**Kick-off: robot vacuum cleaner with mop**

Our retail customers want a floor robot for small flats with hard floors and thin rugs. It should vacuum and wipe in one pass, for people buying their first one. Plan for 100,000 a year.

It has to do the following:

- Fit under beds and between chair legs: rigid body at most 340 mm across in any direction and 85 mm high. Anything soft may reach further.
- Weigh at most 2 kg, empty.
- Hold at least 0.3 L of dust (0.1 kg), emptied without tools.
- Reach at least 400 Pa of suction with the inlet closed.
- Clean up to skirting boards and leave at most 35 mm of a square corner unswept, measured along its diagonal.
- Wipe a strip at least 180 mm wide with a cloth that is dampened at the tap and changed without tools.
- Travel at 0.2 m/s or more and cross a 10 mm door sill.
- Run 2 hours on a charge, at 11.1 V and 10 W mean draw. The battery must be replaceable with a screwdriver.
- Charge within 6 hours from our stock adapter: 19 V, 0.6 A, 5.5 x 2.1 mm plug.
- Turn away from furniture after a push of at most 5 N, stay off stairs, stop when picked up, and notice when it is stuck.
- Keep a 12 mm finger off the fan, even with the dust container out.

It works indoors among hair, grit and damp. Users will lift it by whatever edge they can grip.

We are a plastics moulder with our own assembly line. A tool may have moving side cores only where the piece cannot work without them. Assembly is by hand with screwdrivers, and nobody on the line adjusts anything.

---

**What 10 W allows**

Ten watts at 11.1 V is 0.9 A, so two hours need 1.8 Ah. Three 18650 cells in series give 2.0 Ah. I share the current out as 0.55 A for the fan, 0.08 A for each wheel, 0.06 A for each brush and 0.05 A for the electronics. That is 0.88 A, or 9.8 W.

This settles the pick-up. A driven roller brush would clean rugs better, but at about 4 W it adds 0.36 A and cuts the run to 2.0 / 1.24 = 1.6 h. I use a plain suction slot, 63 x 9 mm, and two side brushes that sweep dirt to it. Each brush sweeps a radius of 67 mm, 87.2 mm off the centre line. The strip that neither reaches is 2 x 20.2 = 40 mm wide, and the slot covers it. A soft scraper lip behind the slot, 2 mm off the floor, stops coarser dirt that the air misses.

**Round, with everything in a line**

A body with a square front gets into corners. At 340 mm wide, though, its front corners lie 240 mm from the centre. It is then 410 mm across the diagonal, over the limit, and jams when it turns between chair legs. I choose a round body of 150 mm radius with the axle 8 mm ahead of its centre, which turns almost in its own outline. The brushes stand on the diagonals and reach into the corners instead.

The air runs straight back: slot, bin, filter, fan, rear vents. A bin drawn out at the tail would need a long duct past the fan, so the bin lifts out under a lid. A flap on its inlet keeps the dust in. The filter has 60 folds, 5.7 mm along the slope and 40.8 mm high, which makes 139 cm².

The battery goes between bin and caster, where 36 mm is free front to back. Three cells in a row need 56 mm. In a triangle they need 35 mm, with the main board lying flat above them.

The fan is a 55 mm impeller at 12,000 rpm. Its tip speed is π x 0.055 x 200 = 34.6 m/s, and half ρu² is about 700 Pa, which leaves room for losses above 400 Pa. It takes 3 mN m, or 3.8 W, from a 6 W motor.

**Wheels that can drop**

The underside is 8 mm off the floor, so a 10 mm sill lifts the body. Fixed wheels would then hang in the air. Each gear case is therefore also the wheel's arm, pivoted 42 mm ahead of the axle. It swings 20°, which lowers the 60 mm tyre by 14.7 mm. A spring of 4.9 N pulls 45 mm above the pivot and presses the tyre down with 4.9 x 45 / 42 = 5.3 N. Each wheel carries about 6.8 N by estimate. The drive's push, 0.07 / 0.03 = 2.3 N at 25 mm below the pivot, adds 2.3 x 25 / 42 = 1.4 N, 6.7 N before the weight of wheel and arm. Whether the arm stays on its upper stop and the cloth stays down is to be tested; if not, the spring must be softer. When the robot is picked up, the arm drops and trips a switch.

At 0.2 m/s a wheel must turn at 64 rpm. The 370-size motor gives 1.5 mN m at up to 5,600 rpm. Two gear stages of 4.8 give only 23:1, far too fast and under 0.03 N m. Three stages, 10:48, 14:48 and 14:56, give 65.8:1. That is about 0.07 N m at 75 rpm and, at the 0.4 A limit, 0.25 N m. The last mesh then carries 0.25 / 0.0168 = 15 N. On teeth of module 0.6 and 4 mm width that is about 21 MPa, against a yield of about 65 MPa for acetal and 40 MPa for damp nylon. The wheel overhangs its bearings, so 9 N on the tyre puts 9 x 13.2 / 9.9 = 12 N on the gear case's cover and 21 N on the sintered bush, before tooth load and traction add their share.

The brushes need about 0.02 N m by estimate. Two stages of 10:52 turn the motor's 1.2 mN m into 0.025 N m at 160 rpm.

**Feeling the room**

The bumper wraps the front half, slides back 3.5 mm and rocks 2°. Two sprung fingers on it press microswitches, and ribs take the blow after that. Three infrared sensors watch for stairs, one at the front and one outboard of each wheel. For an edge met at any angle ahead, one of them passes it at least 12 mm before the caster or a wheel does. The caster's roller has pale patches in a dark tread. A fourth sensor sees them pass and knows when the robot is stuck.

**Pieces and tools**

At this volume all structural pieces are injection moulded, mostly in ABS, with most walls 1.8 to 2.4 mm thick and 0.6° of draft. Side cores stay in three tools: the chassis (pivot bores and fan port), the bin (air port) and the top shell (vents). Gears are acetal and nylon, tyres and lip TPE. Foam seals are die cut and axles cold headed. Motors, cells, switches, pins and screws are bought.

Jack and power switch sit in a small panel on the chassis, and the start button presses a switch on the board, so no lead goes to the top shell. Leads run beside the bin in moulded combs. The battery and the side panel have larger plugs at the board than all other leads, so neither 12.6 V nor 19 V can enter a sensor socket.

**Building and mending it**

The caster's stem goes up through the chassis from below. The rest is fitted from above: sensors, brush drives, wheel arms with their covers, springs, switches, fan, bumper, board and side panel. The wheel spring's eye goes over its peg before the washer, which it cannot pass. Then the bin drops in, the top goes on, and six screws from below close it. Inlet plate, battery, brushes and cloth follow from underneath. The user lifts the bin out by hand, peels off the cloth, and reaches the battery through a door with one screw.

**Against the memo**

- Size: met, about 302 mm over the bumper and 77 mm high.
- Mass: 1.8 kg by estimate; to be weighed.
- Bin: met by volume, about 0.34 L in front of the filter. How full it can run before the air is choked is to be tested.
- Suction: to be tested.
- Skirting and corners: met for reach when the body touches both walls. The bristles pass the body's side by 3 mm and leave about 27 mm of a corner. Pick-up is to be tested, on thin rugs too.
- Cloth: met, about 205 mm wide over its loops, on hook-and-loop tape.
- Speed: met at 11.1 V, 0.236 m/s at 75 rpm. A nearly flat pack leaves little margin: under the same load a volt is worth about 8.2 rpm at the wheel, so 11.1 - 11 / 8.2 = 9.8 V is the least, and the controller must end the run above it.
- Sill: not met. Torque suffices: half the weight on one wheel needs 8.8 N x 22.4 mm = 0.20 N m. A square 10 mm edge, however, asks for a grip of 22.4 / 20 = 1.1, more than I can count on from a standing start. The tyre needs coarser tread blocks, parted by grooves right across its width, that hook over the edge; trials must set their size, and they may be louder on hard floors. The bevelled front must also carry the small caster up.
- Run time and draw: time met on paper with a new pack, 2.0 / 0.9 = 2.2 h. The draw, 9.8 W by estimate, is too near 10 W to call; if it measures more, the fan must slow.
- Battery change: met, one screw.
- Charging: 2.0 Ah at 0.47 A is 4.3 h, about 5 h with the taper; met on paper.
- Bumper force: 1 to 4 N by estimate; to be tested, above all far round the sides.
- Stairs: to be tested. Nothing watches the floor behind, so reversing must stay short.
- Lifted and stuck: sensed as described; to be tested. In a turn on the spot the caster stands across, in reverse it points ahead, and the eye loses its roller, so a second sign has to be worked out.
- Hair and grit: to be tested. Felt guards the brush shafts; wheel axles and caster have no seal and may need one.
- Assembly: nothing is adjusted, but screwdrivers alone don't do: there are press fits, soldered leads, glued seals and a nut. Whether the line takes these on is still to be asked.
- Finger: met for a rigid, round tip. A plain cross in the fan's inlet would pass a 9 mm circle and stop such a 12 mm fingertip only about 1.5 mm short of the impeller, too little for a soft one. The grille therefore has four bars across an upright one, with slots of 4 mm at most. The rigid tip sinks 6 - √(36 - 4) = 0.3 mm into them, and the impeller lies 3.7 mm behind the grille's face. ISO 13857 asks for 2 mm behind such slots; from the bars' backs it is 2.1 mm. A soft tip, pressed in hard, is to be tested. The bars leave 322 mm² open where the cross would leave 378, 15% less. That costs some air flow, but no suction with the inlet closed.

Some weak spots remain. The axle's outer end runs in only 1.2 mm of plain ABS, so wear needs a life test. Water in the button's well would follow a bare stem down to the start switch, or run under the panel to the lamps' opening above the board. Two seals of closed-cell foam rubber, 1.5 mm thick, are glued to the top shell against this before button and panel go on: a washer on the well's floor, whose 3 mm hole grips the 3.4 mm stem, and a frame round the opening, which the panel squeezes to 1 mm. The washer drags on the stem with about 0.3 N by estimate. The button's spring gives 3.5 N at 1 mm, so the button still comes back to within 0.3 / 3.5 = 0.1 mm of its stop. Whether the seals keep water out is to be tested. The open lid has a lever of about 30 to 1 on its stops. If someone lifts the robot by it, it may break and let the robot fall, so lifting by any edge is not met. At 1.8 kg the stops take up to 17.7 x 30 = 530 N, and more in a jerk. Lid, hinges and stops that carry this have to be worked out. Fan, brush and microswitch plugs are alike and can be swapped on the line; none of them brings in a supply, and the motor outputs are fused. The four sensor plugs are alike too, as are the two wheel plugs. All need marks, and the line a function test that finds a swap.

Besides the open points above, the release waits for four things. The model that follows doesn't have the stronger lid of the second or the coarser tread of the third yet:

1. Probe the grille with a soft fingertip.
2. Draw the stronger lid and hinges and jerk the robot up by the open lid.
3. Run trial tyres over a square sill.
4. Wet the button and lamps.

design.py (build123d, millimetres) builds the pieces and their assembly, and ends with product, the parts list, where each made piece names the folder of its shop programs. Its other words: bodies: what moves as one, the first standing still; joins: how the copies of a body hold; joints: a tree, each at 0 in the pose drawn; stops: copies that meet at the end of a range; couples: gears, screws, belts and cables; followers: pushed along until they touch; rolls: how it runs on the floor; springs: their two ends; cables: drawn only; order: each copy with the way it comes from, and how far; show: about six seconds of the product at work; along: threaded on before the wire is fixed; bends: pressed aside as the other moves; limbs: a latch, tab or flap that bends as part of its piece; yearly: how many are made in a year; spec: the ratings, loads, sizes and flows of such a product; drives: what moves each axis; tools: tool points with their payload. Part 1 of 4:

FILE: design.py
"""Robot vacuum cleaner with two side brushes and a mop cloth. It stands on its wheels; the front is -y, its left side +x."""
import functools
import math
import random

from build123d import *


SIDES = (1, -1)  # left, right
SHELL = 2.4  # floor, top shell, lid and panel
WALL = 2
THIN = 1.8
DRAFT = 0.6
PLAY = 0.2  # between moulded pieces that move or drop in

# Screws: thread, length, head across, head high
SMALL_SCREW = (2.2, 6.5, 4.2, 1.8)
LARGE_SCREW = (2.6, 8, 4.9, 2.15)
CASE_SCREW = (2.6, 10, 4.9, 2.15)
MOTOR_SCREW = (2, 4, 4, 1.6)
FAN_SCREW = (2.5, 5, 5, 2.1)
SWITCH_SCREW = (1.7, 10, 3.2, 1.4)
SENSOR_SCREW = (1.7, 5, 3.2, 1.4)
TINY_PILOT, TINY_BOSS = 1.35, 4
SMALL_PILOT, SMALL_CLEAR, SMALL_BOSS = 1.7, 2.4, 4.6
LARGE_PILOT, LARGE_CLEAR, LARGE_BOSS = 2.05, 2.9, 5.4
WASHER_D, WASHER_BORE, WASHER_T = 9, 3.2, 0.8  # ISO 7093 M3
PEG_WASHER = (7, 3.2, 0.5)  # ISO 7089 M3

# Body
BODY_R = 150
HEIGHT = 77
UNDER_Z = 8
FLOOR_Z = UNDER_Z + WALL
FLAT_R = 124.7
BEVEL_R, BEVEL_Z, BEVEL_BLEND = 135.5, 15, 3
RIM_Z, SEAM_Z = 18, 20
NOSE_R = 143.5  # the chassis under the bumper
GAP_X, GAP_FRONT, GAP_REAR, GAP_SLANT = 138, 5.6, 12.7, 26  # the slanted gap at each end of the bumper
GAP_ROOT = 132.5
CASE_SCREWS = [(49, -120), (127, -10.3), (54, 117.3)]
CASE_HOLE, CASE_BOSS, CASE_BOSS_Z = 6.2, 9.6, 58
RIB, RIB_Z, RIB_R, RIBS_X, RIBS_Y = 1.4, 17.5, 126, (13, 44), (82, 102)
BAFFLE, BAFFLE_Z = ((58.5, 40), (98, 96)), 52
COMBS_Y, COMB_X, COMB_Z, COMB_WIRE = (-24, 8), (65.4, 69.8), 62, 1.4  # each slot grips a pair of the leads beside the bin

# Vents
VENT_X, VENT_Z, VENT_H, VENT_PITCH, VENT_COUNT = (62, 96), 33, 2.2, 4.6, 7

# Top shell, lid and controls
SHOULDER_R, SHOULDER_Z, SHOULDER_BLEND = 147.4, 71.3, 5
DECK_Z = HEIGHT - SHELL
DECK_RIBS_X, DECK_RIBS_Y, DECK_RIB_Z = (26, 72), (66, 79), 66
SKIRT_R, SKIRT_Z, SKIRT_END = 142.5, 30, -9
BROW_R = 143.6  # the deck's front edge, which stays behind the bumper through its whole stroke
LID_R, LID_FRONT, LID_SWING = 105, -53, 100
HINGE_X, HINGE_Y, HINGE_Z, HINGE_D, HINGE_W, HINGE_STUB = 35, -60, DECK_Z - 2.1, 4, 28, 3
TROUGH_Z, DRAIN_AT = HINGE_Z - 4.7, (0, 35)  # a spill runs from the lid's seam through the hinges' troughs and the bin bay to the cloth
FINGER_DISH, FINGER_DISH_Z = (17, LID_R - 6.5, LID_R + 20), 66  # half its width, its ends, its floor
PANEL_SCREWS = [(x, -73) for x in (63, HINGE_X, -HINGE_X, -63)] + [(0, -99)]
PANEL_BOSS_Z = 70
BUTTON_AT, BUTTON_D, BUTTON_TRAVEL = (0, -82), 20, 2
BUTTON_SPRING = (3.3, 0.45, 6)  # across, wire, fitted length; it trips the switch at half travel and takes up the rest
LAMPS = [(x, -64) for x in (-7, 0, 7)]
SPLASH_T, STEM_SEAL, LAMP_SEAL_W, LAMP_SEAL_GAP = 1.5, (8, 3), 2, 1  # closed-cell foam rubber round the button's stem, and under the panel round the lamps
CATCH_AT, MAGNET_D, MAGNET_T = (0, 90), 8, 1
PORT_ANGLE, PORT_R, PORT_Z, PORT_WALL = 22, 145.2, 42, 1.7  # the panel for jack and power switch
PORT_W, PORT_SPAN = 42, (22, 53)
JACK_T, ROCKER_T = -10, 8.5
PORT_SCREW, PORT_RIBS = (-2.3, -9), 12  # its foot's screw, along the panel and outward; the ribs that it stands on
ROCKER_CUT = (13.6, 8.5)  # cut-out of a 15 x 10.5 rocker switch

# Bumper
BUMPER_R, BUMPER_WALL, BUMPER_Z = 150.7, 3, (17, HEIGHT - 0.5)
BUMPER_BAND, BUMPER_BAND_Z, BUMPER_BAND_END = 0.8, 27, -20
FLANGE_R, FLANGE_Z = 141, (19.2, 22.1)
BUMPER_TRAVEL, BUMPER_ROCK = 3.5, 2
SHOE_Y, SHOE_FRONT = -10, -18  # each end slides between a rib of the chassis and a leg of the top shell
GUIDE_AT, GUIDE_D = (33, -119), 5.2
RETURN_X, RETURN_Y, RETURN_Z, RETURN_D, RETURN_WIRE = 21, (-145, -121), 25.5, 6.5, 0.45
# A spring finger on the bumper clicks each switch after 1.9 mm (2.7 with the latest switch), lays its lever flat, and bends 1 mm more until a rib takes the blow
BUMP_SWITCH_AT, BUMP_GAP, BUMP_STOP = (62, -108, 44), 7.9, (4, 5.8)  # the finger's gap from the switch's holes; the rib's sides from the switch's middle
BUMP_FINGER, BUMP_FINGER_T, BUMP_FINGER_BEND = (1.5, 8.5), 2.1, 3  # its sides from the switch's middle, its root's thickness

# Microswitch 13 x 6 with lever, as sold
SWITCH_HX = -5.4  # lever's hinge along x
SWITCH_HY = 5.3  # lever's hinge above the mounting holes
SWITCH_REACH, LONG_REACH = 10.8, 22  # lever's length from its hinge: short and long type
SWITCH_LIFT = 12.5  # lever's slope at rest
SWITCH_WIDE = 3.2  # lever width
SWITCH_ROLLER = 0  # roller diameter, 0 for a plain lever
SWITCH_RISE = 0  # roller's axis above the lever
SWITCH_L = 12.8  # case length
SWITCH_H = 6.5  # case height
SWITCH_T = 5.8  # case thickness
SWITCH_BELOW = 1.5  # mounting holes above the case's foot
SWITCH_PITCH = 6.5  # between the mounting holes
SWITCH_HOLE = 2  # mounting hole
SWITCH_PX = -1.5  # plunger from the middle, along x
SWITCH_PD = 1.6  # plunger diameter
SWITCH_TX = [-5.08, 0, 5.08]  # terminals along x
SWITCH_TERM_W = 1.2  # terminal width
SWITCH_TERM_L = 3.5  # terminal length
SWITCH_TERM_T = 0.5  # terminal thickness
SWITCH_EYE = 0  # hole in the terminal, 0 for none
SWITCH_SWING = 13  # the lever's travel until it lies on the case; it clicks at 7.5 +- 4

# Tactile switch 6 x 6 x 5, as sold
TACT_W = 6  # body, both ways
TACT_H = 5  # height of the button's top over the board
TACT_HB = 3.5  # height of the body over the board
TACT_BUTTON = 3.5  # button diameter
TACT_RIM = 5  # height of the button's round part; below H if a square head for a cap stands on it
TACT_SQ = 0.0  # side of the square head, 0 if none
TACT_PX = 8  # terminals apart along x, middle of hole or pad
TACT_PY = 4.5  # terminals apart along y
TACT_LEG = 0.7  # terminal width
TACT_PIN = 0  # terminal length below the board's top, 0 for surface mount
TACT_SPAN = 9  # width over the terminals
TACT_TRAVEL = 0.25

# Drive wheels
TYRE_D, TYRE_W, TYRE_BORE, TREAD_BLOCKS, TREAD_DEPTH, TREAD_RIB = 60, 15, 50, 38, 1.6, 2
RIM_D, RIM_KEYS, RIM_KEY = 50.5, 6, (0.8, 2.4, 5)  # the tyre is stretched over the rim and two staggered rows of keys (high, wide, long)
TYRE_ROOM = 1.5  # the well's front wall steps forward for the hanging tyre
TRACK_X, AXLE_Y, AXLE_Z = 94, -8, TYRE_D / 2
WELL_X, WELL_Y, WELL_Z = (83.8, 103.3, 120.4), (-39.4, 19.7, 31.8), 29
AXLE_D, AXLE_HEX, AXLE_L, AXLE_HEX_L, AXLE_HEAD, AXLE_POINT = 4, 3.4, 31, 5.4, (6.5, 1.3), 0.6
BUSH_D, BUSH_L = 8, 6
CLIP_GROOVE, CLIP_D, CLIP_T, CLIP_AT = 3.2, 7, 0.6, 24.2  # DIN 6799 3.2, and its place from the axle's head
HUB_CAP_D, HUB_CAP = 18, 1.6
# The gear case is the wheel's arm; its places are (y, z) from the axle, its heights run outboard from CASE_X
CASE_X, CASE_SEAM, CASE_ARM_TOP, CASE_TOP, BARREL_R = 102.4, 9.8, 15.6, 16.6, 21
CASE_ROOF = CASE_ARM_TOP - THIN
CASE_EARS = [(-29.3, -13.6), (18.6, 13), (-50, 6)]
WHEEL_STAGES = [(10, 48, 0.5), (14, 48, 0.5), (14, 56, 0.6)]  # pinion, wheel, module
WHEEL_LAYERS = [(2.3, 5.3), (5.9, 8.9), (9.5, 13.5)]
WHEEL_MOTOR_AT = (-41, 18)
PIVOT_AT, PIVOT_D, PIVOT_L, PIVOT_X, PIVOT_BOSS, DROP = (-42, -5), 3, 22, 99.9, 3.4, 20
FINGER_AT, FINGER_D, FINGER_ROOT = (-40, 40.3), 5, ((-41, 28.3), 3.6)
SPRING_X, SPRING_D, SPRING_WIRE, ANCHOR_Y, ANCHOR_Z, ANCHOR_TOP = 112, 7, 0.7, 15, 62, 66.5
HOOD_Z, GEAR_ROOF_Z, HOOD_FRONT = 64, 55, -66
HOOD_SCREWS, HOOD_TAB = [(77, -18), (77, 16), (112, 26.5), (113, -70)], 2.6
LIFT_SWITCH_X, LIFT_GAP, LIFT_SWING = 89, 4.6, 15  # the hanging arm goes 2.8 mm past the click: it lays the long lever on the case and springs its tip

# Gearing
PRESSURE_ANGLE, SHIFT, BACKLASH = 20, 0.35, 0.1
PIN_D, PIN_L, PIN_FLOOR, PIN_BOSS = 2, 12, 0.8, (4, 2)  # the boss that holds the first pin upright reaches into its gear
PINION_L, PINION_GAP, PINION_HUB = 4, 2.3, 4  # its teeth, their distance from the motor's face, its hub across
PRESS, GRIP, SEAT, RUN = 0.08, 0.03, 0.04, 0.14  # a bush pressed in; on a steel shaft or pin: pressed on the knurl, seated, running
PEG_D = 1.9  # locates a switch or a sensor board

# Motors (can across, can long, boss across, boss high, screw pitch, thread, shaft across, shaft long)
WHEEL_MOTOR = (24.4, 30.8, 6, 1.5, 17, 2, 2, 8)
BRUSH_MOTOR = (32, 19.5, 6, 1.5, 17, 2, 2, 8)
FAN_MOTOR = (27.7, 32.6, 10, 2, 16, 2.5, 2.3, 12)
MOTOR_CAP, MOTOR_THREAD_L = 2.5, 4
FLAT_AT, FLAT_L = 0.85, 7  # the flat on the fan motor's shaft

# Side brushes
BRUSH_AT, BRUSH_R, BRUSH_TURN = (87.2, -82.4), 67, (-3, 0)
DISH_R, DISH_FLAT_R, DISH_Z = 28.5, 23.5, 14.6
COLLAR_R, COLLAR_Z = (11, 12.7), 11.8
HUB_D, HUB_Z, CORE_D, CORE_TOP, DRIVE_Z, DRIVE_SQUARE = 20, (3.6, 11), 10, 13.2, 7.6, 4.4
ARM_R, ARM_W, ARM_OFFSET, ARM_T, ARM_BEND, NOTCH_Y = 24.2, 5.8, 2.1, 4.6, 15, -6.4
TUFT_ROOT, TUFT_Z, TUFT_DROOP, TUFT_SPREAD, BRISTLE_D = (4, 8, 2.2), 5, 15, 8.4, 0.56  # as moulded, the tips reach 6 mm below the floor
BRUSH_STAGE = (10, 52, 0.5)  # twice
BRUSH_LAYERS = [(22.1, 25.1), (17.8, 21.6)]
BRUSH_PIN_ANGLE, BRUSH_MOTOR_ANGLE, JOURNAL_D = 138.5, 217, 7
BRUSH_CASE_Z, BRUSH_EARS = (17.6, 28.2), [(75, -100.6), (105, -73), (57, -62.5)]

# Caster
CASTER_Y, SOCKET_D, SOCKET_Z, CARRIER_D, CARRIER_Z = -105, 40, 26.5, 38, (6.3, 19, 24.5)
ROLLER_D, ROLLER_END_D, ROLLER_W, TRAIL, ROLLER_PIN_L = 22, 17.2, 19, 7, 26
ROLLER_CORE_D, PATCH_W, PATCH_SPAN, PATCH_TURN, PATCH_SUNK = 14.6, 4, (0.8, 7.9), 45, 0.7
LAND_Y, LAND_R, LAND_SLOPE = -10.7, 17, 18  # the flat round the roller
STEM_D, STEM_Z, EYE_OFFSET = 7, 35.2, 11.8
SEAT_END = ROLLER_PIN_L / 2 + 0.4
CLASP_T, CLASP_SLIT, CLASP_Z = 0.8, 1, 13.4  # the roller's pin snaps past a sprung clasp at each end: its thickness, the slit round it, its root

# Cliff sensors
CLIFF_ANGLES, CLIFF_R = (-90, -14, -166), 130.2
CLIFF_RECESS, CLIFF_PANE, CLIFF_Z, CLIFF_PAD_Z = (25, 5.5), (18, 3.4), 14.2, 17.1
CLIFF_FLANGE, CLIFF_SLOT = (20.4, 1.2), (1.2, 1.7)
CLIFF_RAMP_Z, CLIFF_RAMP = 10.5, 37  # the front recess's rear edge is ramped, so that a sill slides past it
SENSOR_SIZE, SENSOR_H, SENSOR_T, SENSOR_PITCH, SENSOR_OUT = (29, 7.6), 4.6, 1, 6.7, 0.7
SENSOR_HOLES, SENSOR_HOLE = [(12, 0), (-12, 0)], 2  # screw and peg
SENSOR_PADS = [(2.05 * k, -2) for k in (-1, 0, 1)]

# Battery
DOOR_X, DOOR_Y, DOOR_TAB, DOOR_SCREW = 43, (-85, -47.7), (-47.6, 8.4), (-44, -66.3)
TONGUES, TONGUE_W = (-76, -56.6), 6
BAY_X, BAY_Y, BAY_Z = (-36.1, 35.1), (-83.7, -47.4), 48.9
CELL_D, WRAP, PACK_L, PACK_AT = 18.6, 0.15, 69, (-35, -57.5, 20.85)  # three 18650 cells of the largest size, in shrink wrap
PACK_SOCKET_X, LEAD_Y = 57, -74.7  # at the far end, so that the lead lets the pack out of the door

# Inlet
PLATE_X, PLATE_Y, PLATE_CORNER = 68, (-40, -4.3), 17
PLATE_SCREWS = [(-54, -9.7), (0, -8.7), (54, -9.7)]
SLOT_W, SLOT_L, SLOT_Y, DUCT_WALL, DUCT_Z = 63, 9, -27, 1.5, 15.8
LIP_CORNER, LIP_TIP, LIP_T, LIP_Z = (33.6, -20.1), (37.4, -27.3), 1.5, 2
LIP_SEAT, LIP_TOP = FLOOR_Z - 0.8, FLOOR_Z + 0.2  # the chassis squeezes its flange

# Bin and fan
BIN_BAY_X, BIN_BAY_Y, BIN_BAY_Z, BIN_BAY_WALL = 59.8, (-45, 41), 66, 2.6
BIN_X, BIN_Y, BIN_Z, BIN_WALL, BIN_CORNER = 57.6, (-44.2, 39), (19, 68), 2, (18, 6)  # the unlike corners let it in one way only
CHIMNEY_Z, FLAP_T, FLAP_SWING, FLAP_PEGS = 46, 0.5, 60, [(x, -36) for x in (-22, 0, 22)]
FILTER_SIZE, FILTER_EAR, FOLDS, FOLD_DEPTH = (88, 44.2, 8), 2, 60, 5.5  # ears on its seal's side let it in one way only; 139 cm2
FOAM_T = 3  # soft open-cell polyurethane, 5 kPa at a quarter's squeeze
BEAD_AT, BEAD_H = (1.1, 3.1), 1  # its sides from the slot, its height: round the bin's inlet; only this presses the duct's gasket
SEAL_W, SEAL_T, SEAL_GAP = 3, 2, 1.4  # the foam under the cover and behind the filter
LATCH_W, LATCH_LEG, LATCH_T, LATCH_Z, LATCH_BAR, LUG_T = 8, 3.5, 1.7, 56, 3.6, 1.15
FAN_Y, FAN_Z, AIR_PORT_D = 45.4, 41.5, 28
FAN_SIZE, FAN_CORNER, FAN_DEPTH = (84, 61), 20, 15
FAN_EARS = [(39.5, 1), (-39.5, -1), (19, 28), (-19, -28)]
FAN_FOOT = (24, 68.5, 20)
IMPELLER_D, BLADES, BLADE_Z = 55, 9, (3.7, 10.7)
NOZZLE_R, EYE_GAP = (12, 13), 0.4  # the inlet's nozzle reaches into the shroud's eye
GRILLE_SLOT, GRILLE_BAR = 4, 1.2  # narrow, for a soft fingertip bulges through wider slots

# Main board
BOARD_X, BOARD_Y, BOARD_Z, BOARD_T = 44, (-120, -48.5), 56, 1.6
BOARD_SCREWS = [(x, y) for x in (-30, 30) for y in (-55, -79)]
BOARD_REST_Y, BUZZER_AT, SOUND_W = -115.5, (27, -113), 24
# JST sockets: ways, then place on the board's edge and the direction of the mouth
SOCKETS = {"side panel": (4, BOARD_X, -56, 0), "fan": (2, -BOARD_X, -51.6, 180), "battery": (3, -BOARD_X, -60.6, 180),
           "front cliff": (3, -12, BOARD_Y[0], 270), "caster eye": (3, 12, BOARD_Y[0], 270),
           **{f"{hand} {name}": (ways, side * BOARD_X, y, 90 - 90 * side) for hand, side in (("left", 1), ("right", -1))
              for name, ways, y in (("lift", 2, -69.6), ("wheel", 6, -80.7), ("cliff", 3, -92.8), ("brush", 2, -100.9), ("bump", 2, -108))}}
SUPPLY_LEADS = ("side panel", "battery")  # they have JST XH plugs, too thick for the JST PH sockets of all other leads
SOCKET_PITCH, SOCKET_PINS, SOCKET_DEPTH, SOCKET_H, PLUG_OUT = 2, 6.25, 7.6, 4.8, 2.5  # JST PH; its pins stand so far behind the mouth
SUPPLY_PITCH, SUPPLY_PINS, SUPPLY_DEPTH, SUPPLY_H, SUPPLY_OUT = 2.5, 7.6, 7, 6.1, 2.8  # JST XH
SUPPLY_FOOT = (4.5, 1.2, 3.5)  # long, wide, high

# Mop cloth
CLOTH_R, CLOTH_CENTRE_Y, CLOTH_FRONT = 120, 3.5, -3.5
CLOTH_TONGUE, CLOTH_NECK, CLOTH_SHOULDER_Y = 65, (66.3, 44.3), 48.2
CLOTH_Z, BINDING_W, LOOP_W = (1.8, 3, 5), 3.5, 2.7
TAPES, TAPE_SIZE, TAPE_T = [(0, 16), (-47, 70), (47, 70)], (80, 25), 1.5


def polar(r, angle, about=(0, 0)):
    return about[0] + r * math.cos(math.radians(angle)), about[1] + r * math.sin(math.radians(angle))


def bearing(a, b):
    return math.degrees(math.atan2(b[1] - a[1], b[0] - a[0]))


def centres(stage):
    return (stage[0] + stage[1]) * stage[2] / 2


def lean(height):
    """How far a drafted face moves over that height."""
    return height * math.tan(math.radians(DRAFT))


def both(points):
    return [(side * x, y) for side in SIDES for x, y in points]


def elbow(a, b, from_a, from_b):
    """The point at those distances from a and b, to the right of the line from a to b."""
    d = math.dist(a, b)
    return polar(from_a, bearing(a, b) - math.degrees(math.acos((from_a**2 + d**2 - from_b**2) / (2 * from_a * d))), a)


def dropped(point):
    """Where a point of the wheel's arm lies when the wheel hangs."""
    return polar(math.dist(PIVOT_AT, point), bearing(PIVOT_AT, point) - DROP, PIVOT_AT)


SECOND_AT = (-centres(WHEEL_STAGES[2]), 0)
FIRST_AT = elbow(SECOND_AT, WHEEL_MOTOR_AT, centres(WHEEL_STAGES[1]), centres(WHEEL_STAGES[0]))
PIVOT_Y, PIVOT_Z = AXLE_Y + PIVOT_AT[0], AXLE_Z + PIVOT_AT[1]
EAR_D = 5.2
PEG_TOP = SPRING_X - CASE_X + 4
LIFT_SWITCH_Y = AXLE_Y + dropped(FINGER_AT)[0] + FINGER_D / 2 + LIFT_GAP
BUMP_FACE = BUMP_SWITCH_AT[1] - BUMP_GAP + lean(BUMP_SWITCH_AT[2] - FLANGE_Z[1])
SECOND_PIN_TOP = CASE_ROOF + 1.3
BEND_Z = FLANGE_Z[1] + 1
BRUSH_PIN_AT = polar(centres(BRUSH_STAGE), BRUSH_PIN_ANGLE, BRUSH_AT)
BRUSH_MOTOR_AT = polar(centres(BRUSH_STAGE), BRUSH_MOTOR_ANGLE, BRUSH_PIN_AT)
BRUSH_SCREW_ANGLE = BRUSH_MOTOR_ANGLE + 90
WHEEL_SCREW_ANGLE = bearing(WHEEL_MOTOR_AT, FIRST_AT) + 90
BOARD_TOP = BOARD_Z + BOARD_T
SEAT_Z = UNDER_Z + WALL  # where the sunk screw heads of door and inlet plate bear
SUNK_BOSS, SUNK_TOP = 7, SEAT_Z + 1.5
PORT = Plane(origin=(*polar(PORT_R, PORT_ANGLE), PORT_Z), x_dir=(*polar(1, PORT_ANGLE + 90), 0), z_dir=(*polar(1, PORT_ANGLE), 0))
PORT_PLAN = Plane(origin=(*polar(PORT_R, PORT_ANGLE), 0), x_dir=(*polar(1, PORT_ANGLE - 90), 0), z_dir=(0, 0, 1))  # y points outward
FAN = Plane(origin=(0, FAN_Y, FAN_Z), x_dir=(-1, 0, 0), z_dir=(0, 1, 0))
CLIFFS = [Plane(origin=(*polar(CLIFF_R, a), 0), x_dir=(*polar(1, a - 90), 0), z_dir=(0, 0, 1)) for a in CLIFF_ANGLES]  # y points outward


# ---- Sketches and features ----

def oblong(x0, x1, y0, y1, r=0):
    with BuildSketch() as sketch:
        with Locations(((x0 + x1) / 2, (y0 + y1) / 2)):
            if r:
                RectangleRounded(abs(x1 - x0), abs(y1 - y0), r)
            else:
                Rectangle(abs(x1 - x0), abs(y1 - y0))
    return sketch.sketch


def centred(w, h, r=0, at=(0, 0)):
    return oblong(at[0] - w / 2, at[0] + w / 2, at[1] - h / 2, at[1] + h / 2, r)


def outline(*corners):
    """A polygon; a third number rounds that corner."""
    with BuildSketch() as sketch:
        Polygon(*[c[:2] for c in corners], align=None)
        for x, y, r in (c for c in corners if len(c) == 3):
            fillet(sketch.vertices().sort_by_distance((x, y, 0))[0], r)
    return sketch.sketch


def belt(*circles, grow=0):
    """The outline drawn taut round circles (centre, radius), given anticlockwise."""
    circles = [(c, r + grow) for c, r in circles]
    runs = list(zip(circles, circles[1:] + circles[:1]))
    normals = [bearing(a, b) - math.degrees(math.acos((ra - rb) / math.dist(a, b))) for (a, ra), (b, rb) in runs]
    with BuildSketch() as sketch:
        with BuildLine():
            for k, ((a, ra), (b, rb)) in enumerate(runs):
                sweep = (normals[k] - normals[k - 1]) % 360
                ThreePointArc(*[polar(ra, normals[k - 1] + sweep * t, a) for t in (0, 0.5, 1)])
                Line(polar(ra, normals[k], a), polar(rb, normals[k], b))
        make_face()
    return sketch.sketch


def pair(*sketches):
    """The sketches and their mirror images on the other side of the robot."""
    with BuildSketch() as sketch:
        add(list(sketches))
        mirror(about=Plane.YZ)
    return sketch.sketch


def drafted(sketch, z0, z1, draft=DRAFT, on=Plane.XY):
    """The sketch (or several) extruded from z0 to z1; it narrows toward z1."""
    faces = [f for s in (sketch if isinstance(sketch, list) else [sketch]) for f in s.faces()]
    solids = extrude(faces, abs(z1 - z0), taper=draft, mode=Mode.PRIVATE).solids()
    return [on.location * Pos(0, 0, z0) * (s if s.center().Z * (z1 - z0) > 0 else s.mirror(Plane.XY)) for s in solids]


def prism(sketch, z0, z1, draft=DRAFT, mode=Mode.ADD, on=Plane.XY):
    add(drafted(sketch, z0, z1, draft, on), mode=mode)


def pocket(sketch, z0, z1, draft=DRAFT, on=Plane.XY):
    prism(sketch, z0, z1, draft, Mode.SUBTRACT, on)


def pegs(places, d, z0, z1, draft=DRAFT, on=Plane.XY):
    """Round posts of diameter d at z0 that narrow toward z1."""
    high, tip = abs(z1 - z0), d / 2 - abs(z1 - z0) * math.tan(math.radians(draft))
    planes = [Plane((x, y, z0), x_dir=(0.6, 0.8, 0), z_dir=(0, 0, z1 - z0)) for x, y in places]
    return [on.location * (Solid.make_cone(d / 2, tip, high, p) if draft else Solid.make_cylinder(d / 2, high, p)) for p in planes]


def posts(places, d, z0, z1, draft=DRAFT, on=Plane.XY):
    add(pegs(places, d, z0, z1, draft, on))


def holes(places, d, z0, z1, draft=0, on=Plane.XY):
    add(pegs(places, d, z0, z1, draft, on), mode=Mode.SUBTRACT)


def pilots(places, d, z0, z1):
    """Cored holes for tapping screws; they have that size 4 mm in."""
    holes(places, d + lean(8), z0, z1, DRAFT)


def lead_ins(places, d, z, way, size=0.3):
    """Chamfers the mouths of holes that run from z along way."""
    holes(places, d + 2 * size, z, z + way * (size + 0.1), 45)


def spun(profile, at=(0, 0), start=0, arc=360):
    """A profile of (radius, z) revolved about an upright axis."""
    return Pos(*at) * Rot(0, 0, start) * revolve(Plane.XZ * profile, Axis.Z, arc, mode=Mode.PRIVATE).solid()


def turned(*corners, mode=Mode.ADD):
    add(spun(outline(*corners)), mode=mode)


def walls(outside, inside, z0, z1):
    """A wall between two outlines that thins toward z1."""
    with BuildPart() as wall:
        prism(outside, z0, z1)
        pocket(inside, z1, z0)
    return wall.part


def mirrored(piece, plane=Plane.YZ):
    with BuildPart() as other:
        add(piece)
        mirror(about=plane, mode=Mode.REPLACE)
    return other.part


def tip_radius(teeth, module, shift):
    return module * (teeth / 2 + shift + (0.9 if shift > 0 else 1))


@functools.cache
def gear(teeth, module, shift):
    """An involute spur gear's outline, with a tooth on +x."""
    angle, pitch = math.radians(PRESSURE_ANGLE), module * teeth / 2
    base, root, tip = pitch * math.cos(angle), pitch - module * (1.25 - shift), tip_radius(teeth, module, shift)
    thick = module * (math.pi / 2 + 2 * shift * math.tan(angle)) - BACKLASH / 2

    def half(r):
        roll = math.acos(min(base / r, 1))
        return math.degrees(thick / (2 * pitch) + math.tan(angle) - angle - math.tan(roll) + roll)

    start, step = max(base, root), 360 / teeth
    flank = [(r, half(r)) for r in (start, (start + tip) / 2, tip)]
    with BuildLine() as tooth:
        for hand in SIDES:
            ThreePointArc(*[polar(r, hand * a) for r, a in flank])
            if start > root:
                Line(polar(root, hand * half(start)), polar(start, hand * half(start)))
        RadiusArc(polar(tip, half(tip)), polar(tip, -half(tip)), tip)
        RadiusArc(polar(root, step - half(start)), polar(root, half(start)), root)
    with BuildSketch() as wheel:
        make_face([edge.rotate(Axis.Z, k * step) for k in range(teeth) for edge in tooth.edges()])
    return wheel.sketch


def meshed(stages, places, first=0):
    """The turn of each shaft of a gear train at which its teeth mesh."""
    turns = [first]
    for (pinion, wheel, _), a, b in zip(stages, places, places[1:]):
        passed = (bearing(a, b) - turns[-1]) * pinion / 360
        turns.append((bearing(a, b) + 180 - (0.5 - passed) * 360 / wheel) % (360 / wheel))
    return turns


# ---- Chassis and underside ----

def gap_line(y, x):
    """The point at x on a slanted edge of the bumper gap that starts at y."""
    return x, y - (x - GAP_X) * math.tan(math.radians(GAP_SLANT))


def below_bevel(lift=0, reach=BODY_R + 5):
    return spun(outline((FLAT_R - 1.5, UNDER_Z + lift - 1), (FLAT_R, UNDER_Z + lift), (BEVEL_R, BEVEL_Z + lift, BEVEL_BLEND), (BODY_R, RIM_Z + lift),
                        (reach, RIM_Z + lift), (reach, UNDER_Z - 1)))


def well(grow=0):
    (inner, step, outer), (front, middle, rear) = WELL_X, WELL_Y
    return outline((inner - grow, front - grow), (outer + grow, front - grow), (outer + grow, middle + grow), (step + grow, middle + grow),
                   (step + grow, rear + grow), (inner - grow, rear + grow))


def door_outline(grow=0):
    with BuildSketch() as sketch:
        add(oblong(-DOOR_X - grow, DOOR_X + grow, DOOR_Y[0] - grow, DOOR_Y[1] + grow, 2 + grow))
        add(oblong(DOOR_TAB[0] - grow, 0, DOOR_SCREW[1] - DOOR_TAB[1] / 2 - grow, DOOR_SCREW[1] + DOOR_TAB[1] / 2 + grow, 2 + grow))
        with Locations((0, CASTER_Y)):
            Circle(SOCKET_D / 2 + 1.5 - grow, mode=Mode.SUBTRACT)
    return sketch.sketch


def plate_outline(grow=0):
    x, front, rear = PLATE_X + grow, PLATE_Y[0] - grow, PLATE_Y[1] + grow
    return outline((-x, front, PLATE_CORNER + grow), (x, front, PLATE_CORNER + grow), (x, rear), (-x, rear))


def duct(grow=0):
    return centred(SLOT_W + 2 * grow, SLOT_L + 2 * grow, grow, (0, SLOT_Y))


def keyed(x, ends, grow):
    """The outline of the bin or its bay."""
    x, (front, rear), (wide, tight) = x + grow, (ends[0] - grow, ends[1] + grow), [r + grow for r in BIN_CORNER]
    return outline((-x, front, wide), (x, front, wide), (x, rear, tight), (-x, rear, tight))


def bin_bay(grow=0):
    return keyed(BIN_BAY_X, BIN_BAY_Y, grow)


def brush_case_outline(grow=0):
    r = tip_radius(*BRUSH_STAGE[1:], -SHIFT) + 2.6
    return belt((BRUSH_AT, r), (BRUSH_PIN_AT, r), (BRUSH_MOTOR_AT, 12.8), grow=grow)


def switch_holes(x, y):
    """A screw goes through the inboard one, a peg into the other."""
    return [(x - SWITCH_PITCH / 2, y), (x + SWITCH_PITCH / 2, y)]


@functools.cache
def chassis_hollows():
    """All that opens to the underside, in groups that don't overlap."""
    low = UNDER_Z - 1
    dish = outline((0, low), (DISH_R + 3, low), (DISH_R + 3, UNDER_Z - 0.1), (DISH_R, UNDER_Z - 0.1, 4), (DISH_FLAT_R, DISH_Z, 4), (COLLAR_R[1], DISH_Z),
                   (COLLAR_R[1] - 0.2, COLLAR_Z), (COLLAR_R[0] + 0.1, COLLAR_Z), (COLLAR_R[0], DISH_Z), (0, DISH_Z))
    socket = outline((0, low), (SOCKET_D / 2, low), (SOCKET_D / 2 - 0.25, SOCKET_Z, 1), (6.5, SOCKET_Z), (6, SOCKET_Z - 0.7), (0, SOCKET_Z - 0.7))
    x, y = CLIFF_RECESS[0] / 2, CLIFF_RECESS[1] / 2
    run = (CLIFF_RAMP_Z - low) / math.tan(math.radians(CLIFF_RAMP))
    ramp = outline((-CLIFF_R + y + run, low), (-CLIFF_R + y - 0.4, CLIFF_RAMP_Z + 0.3), (-CLIFF_R + y - 0.4, low))
    recess = outline((-x, -y), (x, -y), (x, -0.5), (x - 3, y), (3 - x, y), (-x, -0.5))
    return [
        [*[spun(dish, at) for at in both([BRUSH_AT])], spun(socket, (0, CASTER_Y)), *drafted(pair(well()), low, WELL_Z + 1),
         *drafted([door_outline(0.3), plate_outline(0.3)], low, FLOOR_Z, 0), *pegs(both(CASE_SCREWS), CASE_HOLE, low, CASE_BOSS_Z - WALL, 0.55),
         *[solid for cliff in CLIFFS for solid in drafted(recess, low, CLIFF_Z, 1, cliff)]],
        [*drafted(oblong(*BAY_X, *BAY_Y, 2), low, BAY_Z), *drafted(duct(DUCT_WALL + 0.25), FLOOR_Z - 0.5, DUCT_Z + 0.5),
         *pegs([DOOR_SCREW, *PLATE_SCREWS], SUNK_BOSS + 0.3, FLOOR_Z - 0.5, SUNK_TOP, 0)],
        [*pegs([DOOR_SCREW, *PLATE_SCREWS], SMALL_PILOT, SUNK_TOP - 0.5, SEAT_Z + SMALL_SCREW[1] + 0.6, 0), *drafted(ramp, 0.3 - x, x - 0.3, 0, Plane.YZ)],
    ]


def tyre_rooms():
    return drafted(pair(oblong(TRACK_X - TYRE_W / 2 - 1, CASE_X + 0.2, WELL_Y[0] - TYRE_ROOM, WELL_Y[0] + 5)), WELL_Z + 2, UNDER_Z + SHELL + 0.2)


def pivot_bores(d, x0, x1, draft=0):
    return [pegs([(PIVOT_Y, PIVOT_Z)], d, side * x0, side * x1, draft, Plane.YZ)[0] for side in SIDES]


def pivot_seats():
    """The pins' seats, each with a lead-in, and a small hole behind it through which the pin is pushed out."""
    mouth = PIVOT_X + PIVOT_L + 0.5
    steps = pivot_bores(PIVOT_D + SEAT, PIVOT_X, mouth), pivot_bores(1.6, PIVOT_X - 2, PIVOT_X), pivot_bores(PIVOT_D + 2.2, mouth, mouth - 1.2, 45)
    return [seat.fuse(*more) for seat, *more in zip(*steps)]


def air_port(y0, y1):
    return pegs([(0, 0)], AIR_PORT_D, y1 - FAN_Y, y0 - FAN_Y, 1, FAN)[0]

@functools.cache
def make_chassis():
    foot = UNDER_Z + 1  # walls and bosses start inside the floor
    with BuildPart() as chassis:
        turned((0, UNDER_Z), (BODY_R, UNDER_Z), (BODY_R, SEAM_Z), (BODY_R - 3.7, SEAM_Z), (BODY_R - 3.7, SEAM_Z - 0.6), (BEVEL_R - 0.8, BEVEL_Z + 1.9), (FLAT_R - 0.6, UNDER_Z + SHELL), (0, UNDER_Z + SHELL))
        add(spun(outline((BODY_R - 3.9, RIM_Z), (BODY_R - SHELL - 0.2, RIM_Z), (BODY_R - SHELL - 0.3, SEAM_Z + 2), (BODY_R - 3.8, SEAM_Z + 2)), start=9, arc=162))  # locates the top shell
        # The floor rises over the brush dishes, the door, the inlet plate and the cliff windows
        hump = outline((0, foot), (DISH_R + 1.9, foot), (DISH_FLAT_R + 1, DISH_Z + WALL, 5), (0, DISH_Z + WALL))
        add([spun(hump, at) for at in both([BRUSH_AT])])
        prism([door_outline(WALL), plate_outline(WALL)], foot, FLOOR_Z + WALL, 0)
        add([solid for cliff in CLIFFS for solid in drafted(centred(CLIFF_RECESS[0] + 3.4, CLIFF_RECESS[1] + 3.6, 1), foot, CLIFF_PAD_Z, 1, cliff)])
        # Caster socket, battery bay, bin bay and duct
        posts([(0, CASTER_Y)], SOCKET_D + 2 * THIN, foot, SOCKET_Z + WALL)
        posts([(0, CASTER_Y)], STEM_D + 4, SOCKET_Z, STEM_Z - 0.3, 1)
        prism(oblong(BAY_X[0] - WALL, BAY_X[1] + WALL, BAY_Y[0] - WALL, BAY_Y[1] + WALL, 4), foot, BAY_Z + THIN)
        add(walls(bin_bay(BIN_BAY_WALL), bin_bay(lean(BIN_BAY_Z - foot)), foot, BIN_BAY_Z))
        prism([duct(DUCT_WALL + 2.3), centred(20, 2, 0, (0, BOARD_REST_Y))], foot, DUCT_Z)
        prism(centred(14, 2, 0, (0, BOARD_REST_Y)), SOCKET_Z + 1, BOARD_Z)  # carries the board's front edge
        prism(pair(*[oblong(BIN_BAY_X - 12, BIN_BAY_X + 1, y - 0.8, y + 0.8) for y in (-30, 26)]), foot, BIN_Z[0])  # the bin stands on these
        slack = 0.1 - lean(BIN_Z[0] - foot)  # ribs hold the bin against its gasket, and in the middle
        guides = [oblong(38, 40.4, BIN_BAY_Y[0] - 1, BIN_Y[0] - slack), *[oblong(BIN_X + slack + 0.1, BIN_BAY_X + 1, y - 1.2, y + 1.2) for y in COMBS_Y]]
        prism(pair(*guides), foot, LATCH_Z - 6)
        prism(pair(*[oblong(BIN_BAY_X + 1, COMB_X[1] + 3.4, y - 1.2, y + 1.2) for y in COMBS_Y]), foot, BIN_BAY_Z)
        pocket(pair(*[centred(2 * COMB_WIRE + 0.2, 4, 0, (x, y)) for x in COMB_X for y in COMBS_Y]), BIN_BAY_Z, COMB_Z, 2)
        posts(BOARD_SCREWS, SMALL_BOSS + 0.4, BAY_Z + 1, BOARD_Z)
        posts([DOOR_SCREW, *PLATE_SCREWS], SUNK_BOSS + 3.3, foot, SUNK_TOP + 1.5, 1)
        posts([DOOR_SCREW, *PLATE_SCREWS], SMALL_BOSS + 0.2, SUNK_TOP, BIN_Z[0] - 0.8)
        # Ribs stiffen the floor, and two baffles lead the fan's air to the vents
        prism([centred(2 * math.sqrt(RIB_R**2 - y**2), RIB, 0, (0, y)) for y in RIBS_Y], foot, RIB_Z)
        prism(pair(*[oblong(x - RIB / 2, x + RIB / 2, FAN_FOOT[1] - 2, math.sqrt(RIB_R**2 - x**2)) for x in RIBS_X]), foot, RIB_Z)
        prism(pair(*[oblong(BIN_BAY_X + 1, x, y - RIB / 2, y + RIB / 2) for x, y in HOOD_SCREWS[:2]]), foot, WELL_Z - 3)
        prism(centred(2 * CASE_SCREWS[2][0], 2.2, 0, (0, CASE_SCREWS[2][1])), foot, FAN_Z - AIR_PORT_D / 2 - 3)
        prism(pair(belt(*[(end, 1.2 + k / 20) for k, end in enumerate(BAFFLE)])), foot, BAFFLE_Z)
        # Wheel wells, with lugs for the arms' pivots and bosses for the covers
        prism(pair(well(1.9)), foot, WELL_Z)
        prism(pair(oblong(TRACK_X - TYRE_W / 2 - 2.9, CASE_X + 0.2, WELL_Y[0] - TYRE_ROOM - 2.2, WELL_Y[0])), foot, WELL_Z)
        pocket(pair(oblong(CASE_X - 0.5, WELL_X[2] + 2.6, WELL_Y[0] - 5, WELL_Y[0] + 8.5)), WELL_Z + 1, CLIFF_PAD_Z)
        pocket(pair(oblong(CASE_X - 0.3, CASE_X + CASE_ARM_TOP + 0.5, WELL_Y[0] - 5, WELL_Y[0] + 1)), CLIFF_PAD_Z + 1, FLOOR_Z - 0.4)
        prism(pair(*[oblong(x, x + 3.9, PIVOT_Y - 4, PIVOT_Y + 4, 1) for x in (CASE_X - 3.95, CASE_X + CASE_ARM_TOP + 0.05)]), foot, WELL_Z)
        prism(pair(*[oblong(CASE_X + x, CASE_X + x + 1.6, PIVOT_Y - 4.2, PIVOT_Y + 3.8) for x in (3.5, 11)]), foot, PIVOT_Z - 2.5)  # cradle the arm while its pin goes in
        add(pivot_bores(2 * PIVOT_BOSS + 0.4, CASE_X + 1, CASE_X + CASE_ARM_TOP - 1), mode=Mode.SUBTRACT)
        posts(both(HOOD_SCREWS), LARGE_BOSS + 0.3, foot, WELL_Z)
        posts(both(CASE_SCREWS), CASE_BOSS, foot, CASE_BOSS_Z, 0.55)
        prism(pair(oblong(WELL_X[2] + 1, CASE_SCREWS[1][0], CASE_SCREWS[1][1] - 3.2, CASE_SCREWS[1][1] + 3.2)), foot, WELL_Z - 1)
        # The lower halves of the brush gear cases
        rim = walls(brush_case_outline(), brush_case_outline(-1.5), foot, BRUSH_CASE_Z[0])
        add([rim, rim.mirror(Plane.YZ)])
        posts(both([BRUSH_AT]), JOURNAL_D + 3.5, DISH_Z + 1, BRUSH_CASE_Z[0])
        posts(both([BRUSH_PIN_AT]), 5, DISH_Z + 1, BRUSH_CASE_Z[0])
        posts(both(BRUSH_EARS), SMALL_BOSS + 0.1, foot, BRUSH_CASE_Z[1] - WALL)
        # The bumper's guide posts, slide ribs, spring cradles, stops and switch seats, and the fan's feet
        posts(both([GUIDE_AT]), GUIDE_D + lean(2 * (FLANGE_Z[1] - foot)), foot, FLANGE_Z[1] + PLAY)
        prism(pair(centred(10, 1.6, 0, GUIDE_AT), centred(1.6, 14, 0, GUIDE_AT), oblong(GAP_X, NOSE_R + 1, SHOE_Y - 0.9, SHOE_Y + 0.9)), foot, FLANGE_Z[0])
        cradle = walls(centred(RETURN_D + 3.8, 8, 0, (RETURN_X, RETURN_Y[1] - 2)), centred(RETURN_D + 0.6, 8, 0, (RETURN_X, RETURN_Y[1] - 4 + lean(3))), foot, RETURN_Z + 3)
        add([cradle, cradle.mirror(Plane.YZ)])
        prism(pair(oblong(RETURN_X - 0.8, RETURN_X + 0.8, RETURN_Y[1] - 5.5, RETURN_Y[1] + 1)), foot, RETURN_Z - RETURN_D / 2)
        x, y, seat = BUMP_SWITCH_AT
        switch_screw, switch_peg = switch_holes(x, y)
        posts(both([switch_screw, switch_peg]), TINY_BOSS + 0.4, foot, seat)
        prism(pair(centred(SWITCH_PITCH, 1.8, 0, (x, y))), foot, seat - 1)
        posts(both([switch_peg]), PEG_D, seat, seat + 2.8, 0)
        prism(pair(oblong(x + BUMP_STOP[0], x + BUMP_STOP[1], BUMP_FACE + BUMPER_TRAVEL - lean(FLANGE_Z[0] - foot), y + 6)), foot, FLANGE_Z[1])  # the blow ends here, not on the switch
        posts(both([FAN_FOOT[:2]]), LARGE_BOSS + 0.2, foot, FAN_FOOT[2])
        # The side panel stands on two ribs, against their shoulders, and is screwed to a boss
        ledge, port_screw = PORT_SPAN[0], (-PORT_SCREW[0], PORT_SCREW[1])
        prism(pair(oblong(PORT_RIBS - 0.8, PORT_RIBS + 0.8, -7, 1)), RIM_Z, ledge - 0.02, on=PORT_PLAN)
        prism(pair(oblong(PORT_RIBS - 0.9, PORT_RIBS + 0.9, -8, -PORT_WALL + lean(ledge - BEVEL_Z))), BEVEL_Z, ledge + 6, on=PORT_PLAN)
        posts([port_screw], SMALL_BOSS + 0.2, BEVEL_Z, ledge, on=PORT_PLAN)
        holes([port_screw], SMALL_PILOT + lean(8), ledge, ledge - 5, DRAFT, PORT_PLAN)
        # The underside
        add(below_bevel(), mode=Mode.SUBTRACT)
        for group in chassis_hollows():
            add(group, mode=Mode.SUBTRACT)
        add(tyre_rooms(), mode=Mode.SUBTRACT)
        add([spun(outline((0.7, DISH_Z + 0.5), (0.7, DISH_Z - 0.3), (1.4, DISH_Z - 0.3), (1.5, DISH_Z + 0.5)), at) for at in both([BRUSH_PIN_AT])])
        with BuildSketch(Plane.XY.offset(UNDER_Z)):  # room for the bumper
            add(pair(outline((-1, -BODY_R - 9), (BODY_R + 9, -BODY_R - 9), gap_line(GAP_REAR, BODY_R + 9), (GAP_X, GAP_REAR), (-1, GAP_REAR))))
            Circle(NOSE_R, mode=Mode.SUBTRACT)
            add(pair(outline((GAP_X, GAP_FRONT), gap_line(GAP_FRONT, BODY_R), gap_line(GAP_REAR, BODY_R), (GAP_X, GAP_REAR))))
        extrude(amount=SEAM_Z, mode=Mode.SUBTRACT)
        # Openings and screw holes
        add([solid for cliff in CLIFFS for solid in drafted(centred(*CLIFF_PANE), CLIFF_Z - 1, CLIFF_PAD_Z + 1, 0, cliff)], mode=Mode.SUBTRACT)
        rebate = centred(CLIFF_FLANGE[0] + PLAY, CLIFF_PANE[1])
        add([solid for cliff in CLIFFS for solid in drafted(rebate, CLIFF_PAD_Z - CLIFF_FLANGE[1], CLIFF_PAD_Z + 1, 0, cliff)], mode=Mode.SUBTRACT)
        pocket(centred(CLIFF_PANE[0], CLIFF_PANE[1], 0, (0, CASTER_Y + EYE_OFFSET - SENSOR_OUT)), SOCKET_Z - 1, SOCKET_Z + 3, 0)
        pocket([oblong(BAY_X[1] + WALL + 0.1, DOOR_X + 4, y - TONGUE_W / 2 - 0.3, y + TONGUE_W / 2 + 0.3) for y in TONGUES], FLOOR_Z, FLOOR_Z + 3, 0)
        pocket(oblong(BAY_X[0] - 3, BAY_X[0] + 2, LEAD_Y - 4.3, LEAD_Y + 4.3), BAY_Z + 3, BAY_Z - 9)  # the battery's lead passes here, with the pack's plug first
        holes([DRAIN_AT], 3, FLOOR_Z + 1, UNDER_Z)
        holes([(0, CASTER_Y)], STEM_D + PLAY, SOCKET_Z - 2, STEM_Z)
        holes(both([BRUSH_AT]), JOURNAL_D + PLAY, DISH_Z - 1, BRUSH_CASE_Z[0] + 1)
        holes(both([BRUSH_PIN_AT]), PIN_D + SEAT, BRUSH_CASE_Z[0] + 1, BRUSH_CASE_Z[0] - 2.2)
        lead_ins(both([BRUSH_PIN_AT]), PIN_D + SEAT, BRUSH_CASE_Z[0], -1)
        holes(both(CASE_SCREWS), LARGE_CLEAR, CASE_BOSS_Z + 1, CASE_BOSS_Z - 3)
        pilots(both(BRUSH_EARS), SMALL_PILOT, BRUSH_CASE_Z[1], BRUSH_CASE_Z[0])
        pilots(BOARD_SCREWS, SMALL_PILOT, BOARD_Z, BAY_Z + 1.5)
        pilots(both(HOOD_SCREWS[:3]), LARGE_PILOT, WELL_Z, FLOOR_Z + 3)
        pilots(both(HOOD_SCREWS[3:]), LARGE_PILOT, WELL_Z, RIB_Z)
        pilots(both([switch_screw]), TINY_PILOT, seat, seat - 6)
        pilots(both([GUIDE_AT, FAN_FOOT[:2]]), LARGE_PILOT, FLANGE_Z[1] + 1, FLOOR_Z + 0.5)
        add([*pivot_seats(), air_port(BIN_BAY_Y[1] - 1, FAN_Y)], mode=Mode.SUBTRACT)
    return chassis.part


def sunk_screw_seats(places):
    posts(places, SUNK_BOSS, FLOOR_Z, SUNK_TOP, 0)
    holes(places, SMALL_SCREW[2] + 0.6, UNDER_Z, SEAT_Z)
    holes(places, SMALL_CLEAR, UNDER_Z, SUNK_TOP)


def make_battery_door():
    with BuildPart() as door:
        prism(door_outline(), UNDER_Z, FLOOR_Z, 0)
        chamfer(door.faces().sort_by(Axis.Z)[0].edges(), 0.3)
        prism([oblong(DOOR_X - 2.5, DOOR_X + 2, y - TONGUE_W / 2, y + TONGUE_W / 2) for y in TONGUES], FLOOR_Z, FLOOR_Z + 1.5, 5)
        sunk_screw_seats([DOOR_SCREW])
    return door.part


def lip_outline(t):
    """The scraper's line, with its angled ends, t thick."""
    slant = bearing(LIP_CORNER, LIP_TIP)
    mitre = math.tan(math.radians(-slant / 2)) * t / 2
    outer = [(LIP_CORNER[0] + mitre, LIP_CORNER[1] + t / 2), polar(t / 2, slant + 90, LIP_TIP)]
    inner = [polar(t / 2, slant - 90, LIP_TIP), (LIP_CORNER[0] - mitre, LIP_CORNER[1] - t / 2)]
    half = outer + inner
    return outline(*half[::-1], *[(-x, y) for x, y in half])


def lip_flange(grow=0):
    return oblong(-LIP_CORNER[0] + 1 - grow, LIP_CORNER[0] - 1 + grow, LIP_CORNER[1], LIP_CORNER[1] + 5 + grow)


def make_inlet_plate():
    with BuildPart() as plate:
        prism(plate_outline(), UNDER_Z, FLOOR_Z, 0)
        chamfer(plate.faces().sort_by(Axis.Z)[0].edges(), 0.3)
        prism(duct(DUCT_WALL), FLOOR_Z, DUCT_Z)
        pocket(duct(), UNDER_Z, DUCT_Z)
        pocket(lip_outline(LIP_T), UNDER_Z, FLOOR_Z, 0)
        pocket(lip_flange(PLAY), LIP_SEAT, FLOOR_Z, 0)
        sunk_screw_seats(PLATE_SCREWS)
    return plate.part


def make_scraper_lip():
    with BuildPart() as lip:
        prism(lip_outline(LIP_T + 0.1), LIP_TOP, LIP_Z, 2)
        prism(lip_flange(), LIP_SEAT, LIP_TOP, 0)  # clamped under the chassis
    return lip.part


def window_slots():
    """The holder's fins stand in these, so that no light crosses inside the window."""
    top = CLIFF_PAD_Z - CLIFF_Z
    return drafted(pair(centred(CLIFF_SLOT[0], 2 * CLIFF_PANE[1], 0, (SENSOR_PITCH / 2, 0))), top + 1, top - CLIFF_SLOT[1], 0)


def make_cliff_window():
    top = CLIFF_PAD_Z - CLIFF_Z
    with BuildPart() as window:
        prism(centred(CLIFF_PANE[0] - 0.1, CLIFF_PANE[1] - 0.1), 0, top, 0)
        prism(centred(CLIFF_FLANGE[0], CLIFF_PANE[1] - 0.1), top - CLIFF_FLANGE[1], top, 0)  # lies under the sensor's holder
        pocket([centred(0.6, 2 * CLIFF_PANE[1], 0, (side * SENSOR_PITCH / 2, 0)) for side in SIDES], 0, 0.3, 0)  # parts the three panes
        add(window_slots(), mode=Mode.SUBTRACT)
    return window.part


def make_sensor_holder():
    """Three cells keep the emitter's light from the receivers beside it."""
    with BuildPart() as holder:
        prism(centred(3 * SENSOR_PITCH + 1.9, SENSOR_SIZE[1], 1), SENSOR_H, 0)
        posts(SENSOR_HOLES, TINY_BOSS, SENSOR_H, 0)
        posts(SENSOR_HOLES[1:], PEG_D, SENSOR_H, SENSOR_H + SENSOR_T + 0.5, 0)
        pocket([centred(SENSOR_PITCH - 1, SENSOR_SIZE[1] - 2, 0.5, (k * SENSOR_PITCH, 0)) for k in (-1, 0, 1)], 0, SENSOR_H)
        prism(pair(centred(CLIFF_SLOT[0] - PLAY, CLIFF_PANE[1] - PLAY, 0, (SENSOR_PITCH / 2, -SENSOR_OUT))), 0, 0.1 - CLIFF_SLOT[1], 0.5)
        holes(SENSOR_HOLES[:1], TINY_PILOT + lean(SENSOR_H), 0, SENSOR_H, DRAFT)
    return holder.part


def make_sensor_board():
    with BuildPart() as board:
        prism(centred(*SENSOR_SIZE), 0, SENSOR_T, 0)
        holes(SENSOR_HOLES, SENSOR_HOLE, 0, SENSOR_T)
    return board.part


# ---- Mop cloth ----

def cloth_outline(inset=0):
    corner = (math.sqrt((CLOTH_R - inset) ** 2 - (CLOTH_SHOULDER_Y + inset - CLOTH_CENTRE_Y) ** 2), CLOTH_SHOULDER_Y + inset)
    edge = [(CLOTH_TONGUE - inset, CLOTH_FRONT + inset), (CLOTH_NECK[0] - inset, CLOTH_NECK[1] + inset), corner]
    with BuildSketch() as sketch:
        with BuildLine():
            Polyline(*[(-x, y) for x, y in edge[::-1]], *edge)
            ThreePointArc(corner, (0, CLOTH_CENTRE_Y + CLOTH_R - inset), (-corner[0], corner[1]))
        make_face()
        for point, r in zip(edge, (max(2 - inset, 1), 7 + inset, 5 - inset)):
            fillet([sketch.vertices().sort_by_distance((*at, 0))[0] for at in both([point])], r)
    return sketch.sketch


def make_cloth_backing():
    with BuildPart() as backing:
        prism(cloth_outline(), CLOTH_Z[1], CLOTH_Z[2], 0)
    return backing.part


def make_cloth_binding():
    with BuildPart() as binding:
        prism(cloth_outline(), CLOTH_Z[1] - 2, CLOTH_Z[1], 0)
        pocket(cloth_outline(BINDING_W), 0, CLOTH_Z[2], 0)
    return binding.part


def make_cloth_pile():
    """Knitted microfibre: a thin ground with chenille loops that lie every way."""
    chance, taken, loops, inset = random.Random(1), {}, [], BINDING_W + LOOP_W / 2 + 0.3

    def inside(x, y):
        tongue, shoulders = abs(x) < CLOTH_TONGUE - inset and y > CLOTH_FRONT + inset, y > CLOTH_SHOULDER_Y + inset
        return (tongue or shoulders) and math.hypot(x, y - CLOTH_CENTRE_Y) < CLOTH_R - inset

    kinds = [(5, 85), (7, 55), (3.5, 90), (6, 40), (3, 60), (3, 30), (3, 12)]  # radius and angle of a loop's bow
    for radius, angle in kinds:
        with BuildSketch() as bow:
            SlotArc(Edge.make_three_point_arc(*[polar(radius, angle * t, (-radius, 0)) for t in (-0.5, 0, 0.5)]), LOOP_W)
        loop = drafted(bow.sketch, CLOTH_Z[0], 0, 22)[0]
        for _ in range(1200 if radius > 4 else 6000):
            at, turn = (chance.uniform(-CLOTH_R, CLOTH_R), chance.uniform(0, CLOTH_R)), chance.uniform(0, 360)
            spine = [polar(radius, turn + angle * k / 6, polar(-radius, turn, at)) for k in range(-3, 4)]
            near = [p for i in range(-2, 3) for j in range(-2, 3) for p in taken.get((at[0] // 4 + i, at[1] // 4 + j), [])]
            if all(inside(*p) for p in spine) and all(math.dist(p, q) > LOOP_W + 0.12 for p in spine for q in near):
                loops.append(Pos(*at) * Rot(0, 0, turn) * loop)
                for p in spine:
                    taken.setdefault((p[0] // 4, p[1] // 4), []).append(p)
    with BuildPart() as pile:
        prism(cloth_outline(BINDING_W), CLOTH_Z[0], CLOTH_Z[1], 0)
        add(loops, clean=False)
    return pile.part


def make_tape():
    """One side of a length of hook-and-loop tape."""
    with BuildPart() as tape:
        prism(centred(*TAPE_SIZE), 0, TAPE_T, 0)
    return tape.part


# ---- Bumper ----

def make_bumper():
    (low, top), inner = BUMPER_Z, BUMPER_R - BUMPER_WALL
    with BuildPart() as bumper:
        section = outline((inner + 0.3, low), (BUMPER_R, low, 0.6), (BUMPER_R - lean(top - low), top, 1.2), (inner + lean(top - FLANGE_Z[1]), top), (inner, FLANGE_Z[1]),
                          (FLANGE_R + 0.05, FLANGE_Z[1]), (FLANGE_R, FLANGE_Z[0]), (inner + 0.2, FLANGE_Z[0]))
        add(spun(section, start=175, arc=190))  # its wall leans less than the top shell's
        end_wall = [gap_line(GAP_FRONT + dy, x) for x, dy in ((GAP_X - 1, -2.6), (inner + 1.8, -2.6), (inner + 0.6, 1), (GAP_X - 1, 1))]
        prism(pair(outline(*end_wall)), FLANGE_Z[0], SHOULDER_Z - 0.5)
        end = math.degrees(math.asin(-BUMPER_BAND_END / BUMPER_R))
        band = outline((BUMPER_R - 1, low + 1), (BUMPER_R + BUMPER_BAND, low + 1), (BUMPER_R + BUMPER_BAND - 0.12, BUMPER_BAND_Z - 1), (BUMPER_R - 1, BUMPER_BAND_Z + 0.6))
        add(spun(band, start=180 + end, arc=180 - 2 * end))
        pocket(pair(outline(gap_line(GAP_FRONT - lean(top - low), GAP_X - 5), gap_line(GAP_FRONT - lean(top - low), BODY_R + 5), (BODY_R + 5, 20), (GAP_X - 5, 20))), top + 1, low - 1)
        # Shoes at the ends, slotted arms, spring cradles and the spring fingers that press the switches
        prism(pair(oblong(GAP_X - 1, FLANGE_R + 2, SHOE_FRONT, GAP_FRONT - 3)), *FLANGE_Z, 0)
        x, y = GUIDE_AT
        arm = [polar(FLANGE_R + 0.5, -86), polar(FLANGE_R + 4, -75), polar(FLANGE_R + 0.5, -63), (x + 6.2, y - 14, 6), (x + 6.2, y + 6, 5), (x - 6.2, y + 6, 5), (x - 6.2, y - 16, 6)]
        prism(pair(outline(*arm)), *FLANGE_Z, 0)
        pocket(pair(oblong(x - GUIDE_D / 2 - 0.6, x + GUIDE_D / 2 + 0.6, y - BUMPER_TRAVEL - GUIDE_D / 2 - 0.4, y + GUIDE_D / 2, GUIDE_D / 2)), *FLANGE_Z, 0)
        prism(pair(oblong(RETURN_X - RETURN_D / 2 - 1.8, RETURN_X + RETURN_D / 2 + 1.8, RETURN_Y[0] - 2.6, RETURN_Y[0] + 3.5)), FLANGE_Z[1] - 0.5, RETURN_Z + 3)
        pocket(pair(oblong(RETURN_X - RETURN_D / 2 - 0.3, RETURN_X + RETURN_D / 2 + 0.3, RETURN_Y[0] - lean(4), RETURN_Y[0] + 5)), RETURN_Z + 4, FLANGE_Z[1])
        x, y, z = BUMP_SWITCH_AT
        left, right = x + BUMP_FINGER[0], x + BUMP_FINGER[1]
        prism(pair(outline((left, -math.sqrt((FLANGE_R + 1) ** 2 - left**2)), (right, -math.sqrt((FLANGE_R + 1) ** 2 - right**2)), (right, BUMP_FACE), (left, BUMP_FACE))), *FLANGE_Z, 0)
        prism(pair(centred(1.8, 10, 0, ((left + right) / 2, -math.sqrt((inner + 1) ** 2 - ((left + right) / 2) ** 2) + 5))), FLANGE_Z[1] - 0.5, SKIRT_Z - 2)
        prism(pair(oblong(left, right, BUMP_FACE - BUMP_FINGER_T, BUMP_FACE)), FLANGE_Z[1], z + SWITCH_T - 0.8)
    return bumper.part


# ---- Top shell, lid and controls ----

def bumper_room(reach=BODY_R + 9):
    """The space under the deck's edge in which the bumper moves."""
    half = [(reach, -reach), gap_line(GAP_REAR, reach), gap_line(GAP_REAR, GAP_ROOT), (GAP_ROOT, -2), (GAP_ROOT - 9, -2)]
    return drafted(outline(*half, *[(-x, y) for x, y in half[::-1]]), SEAM_Z - 1, SHOULDER_Z)[0]
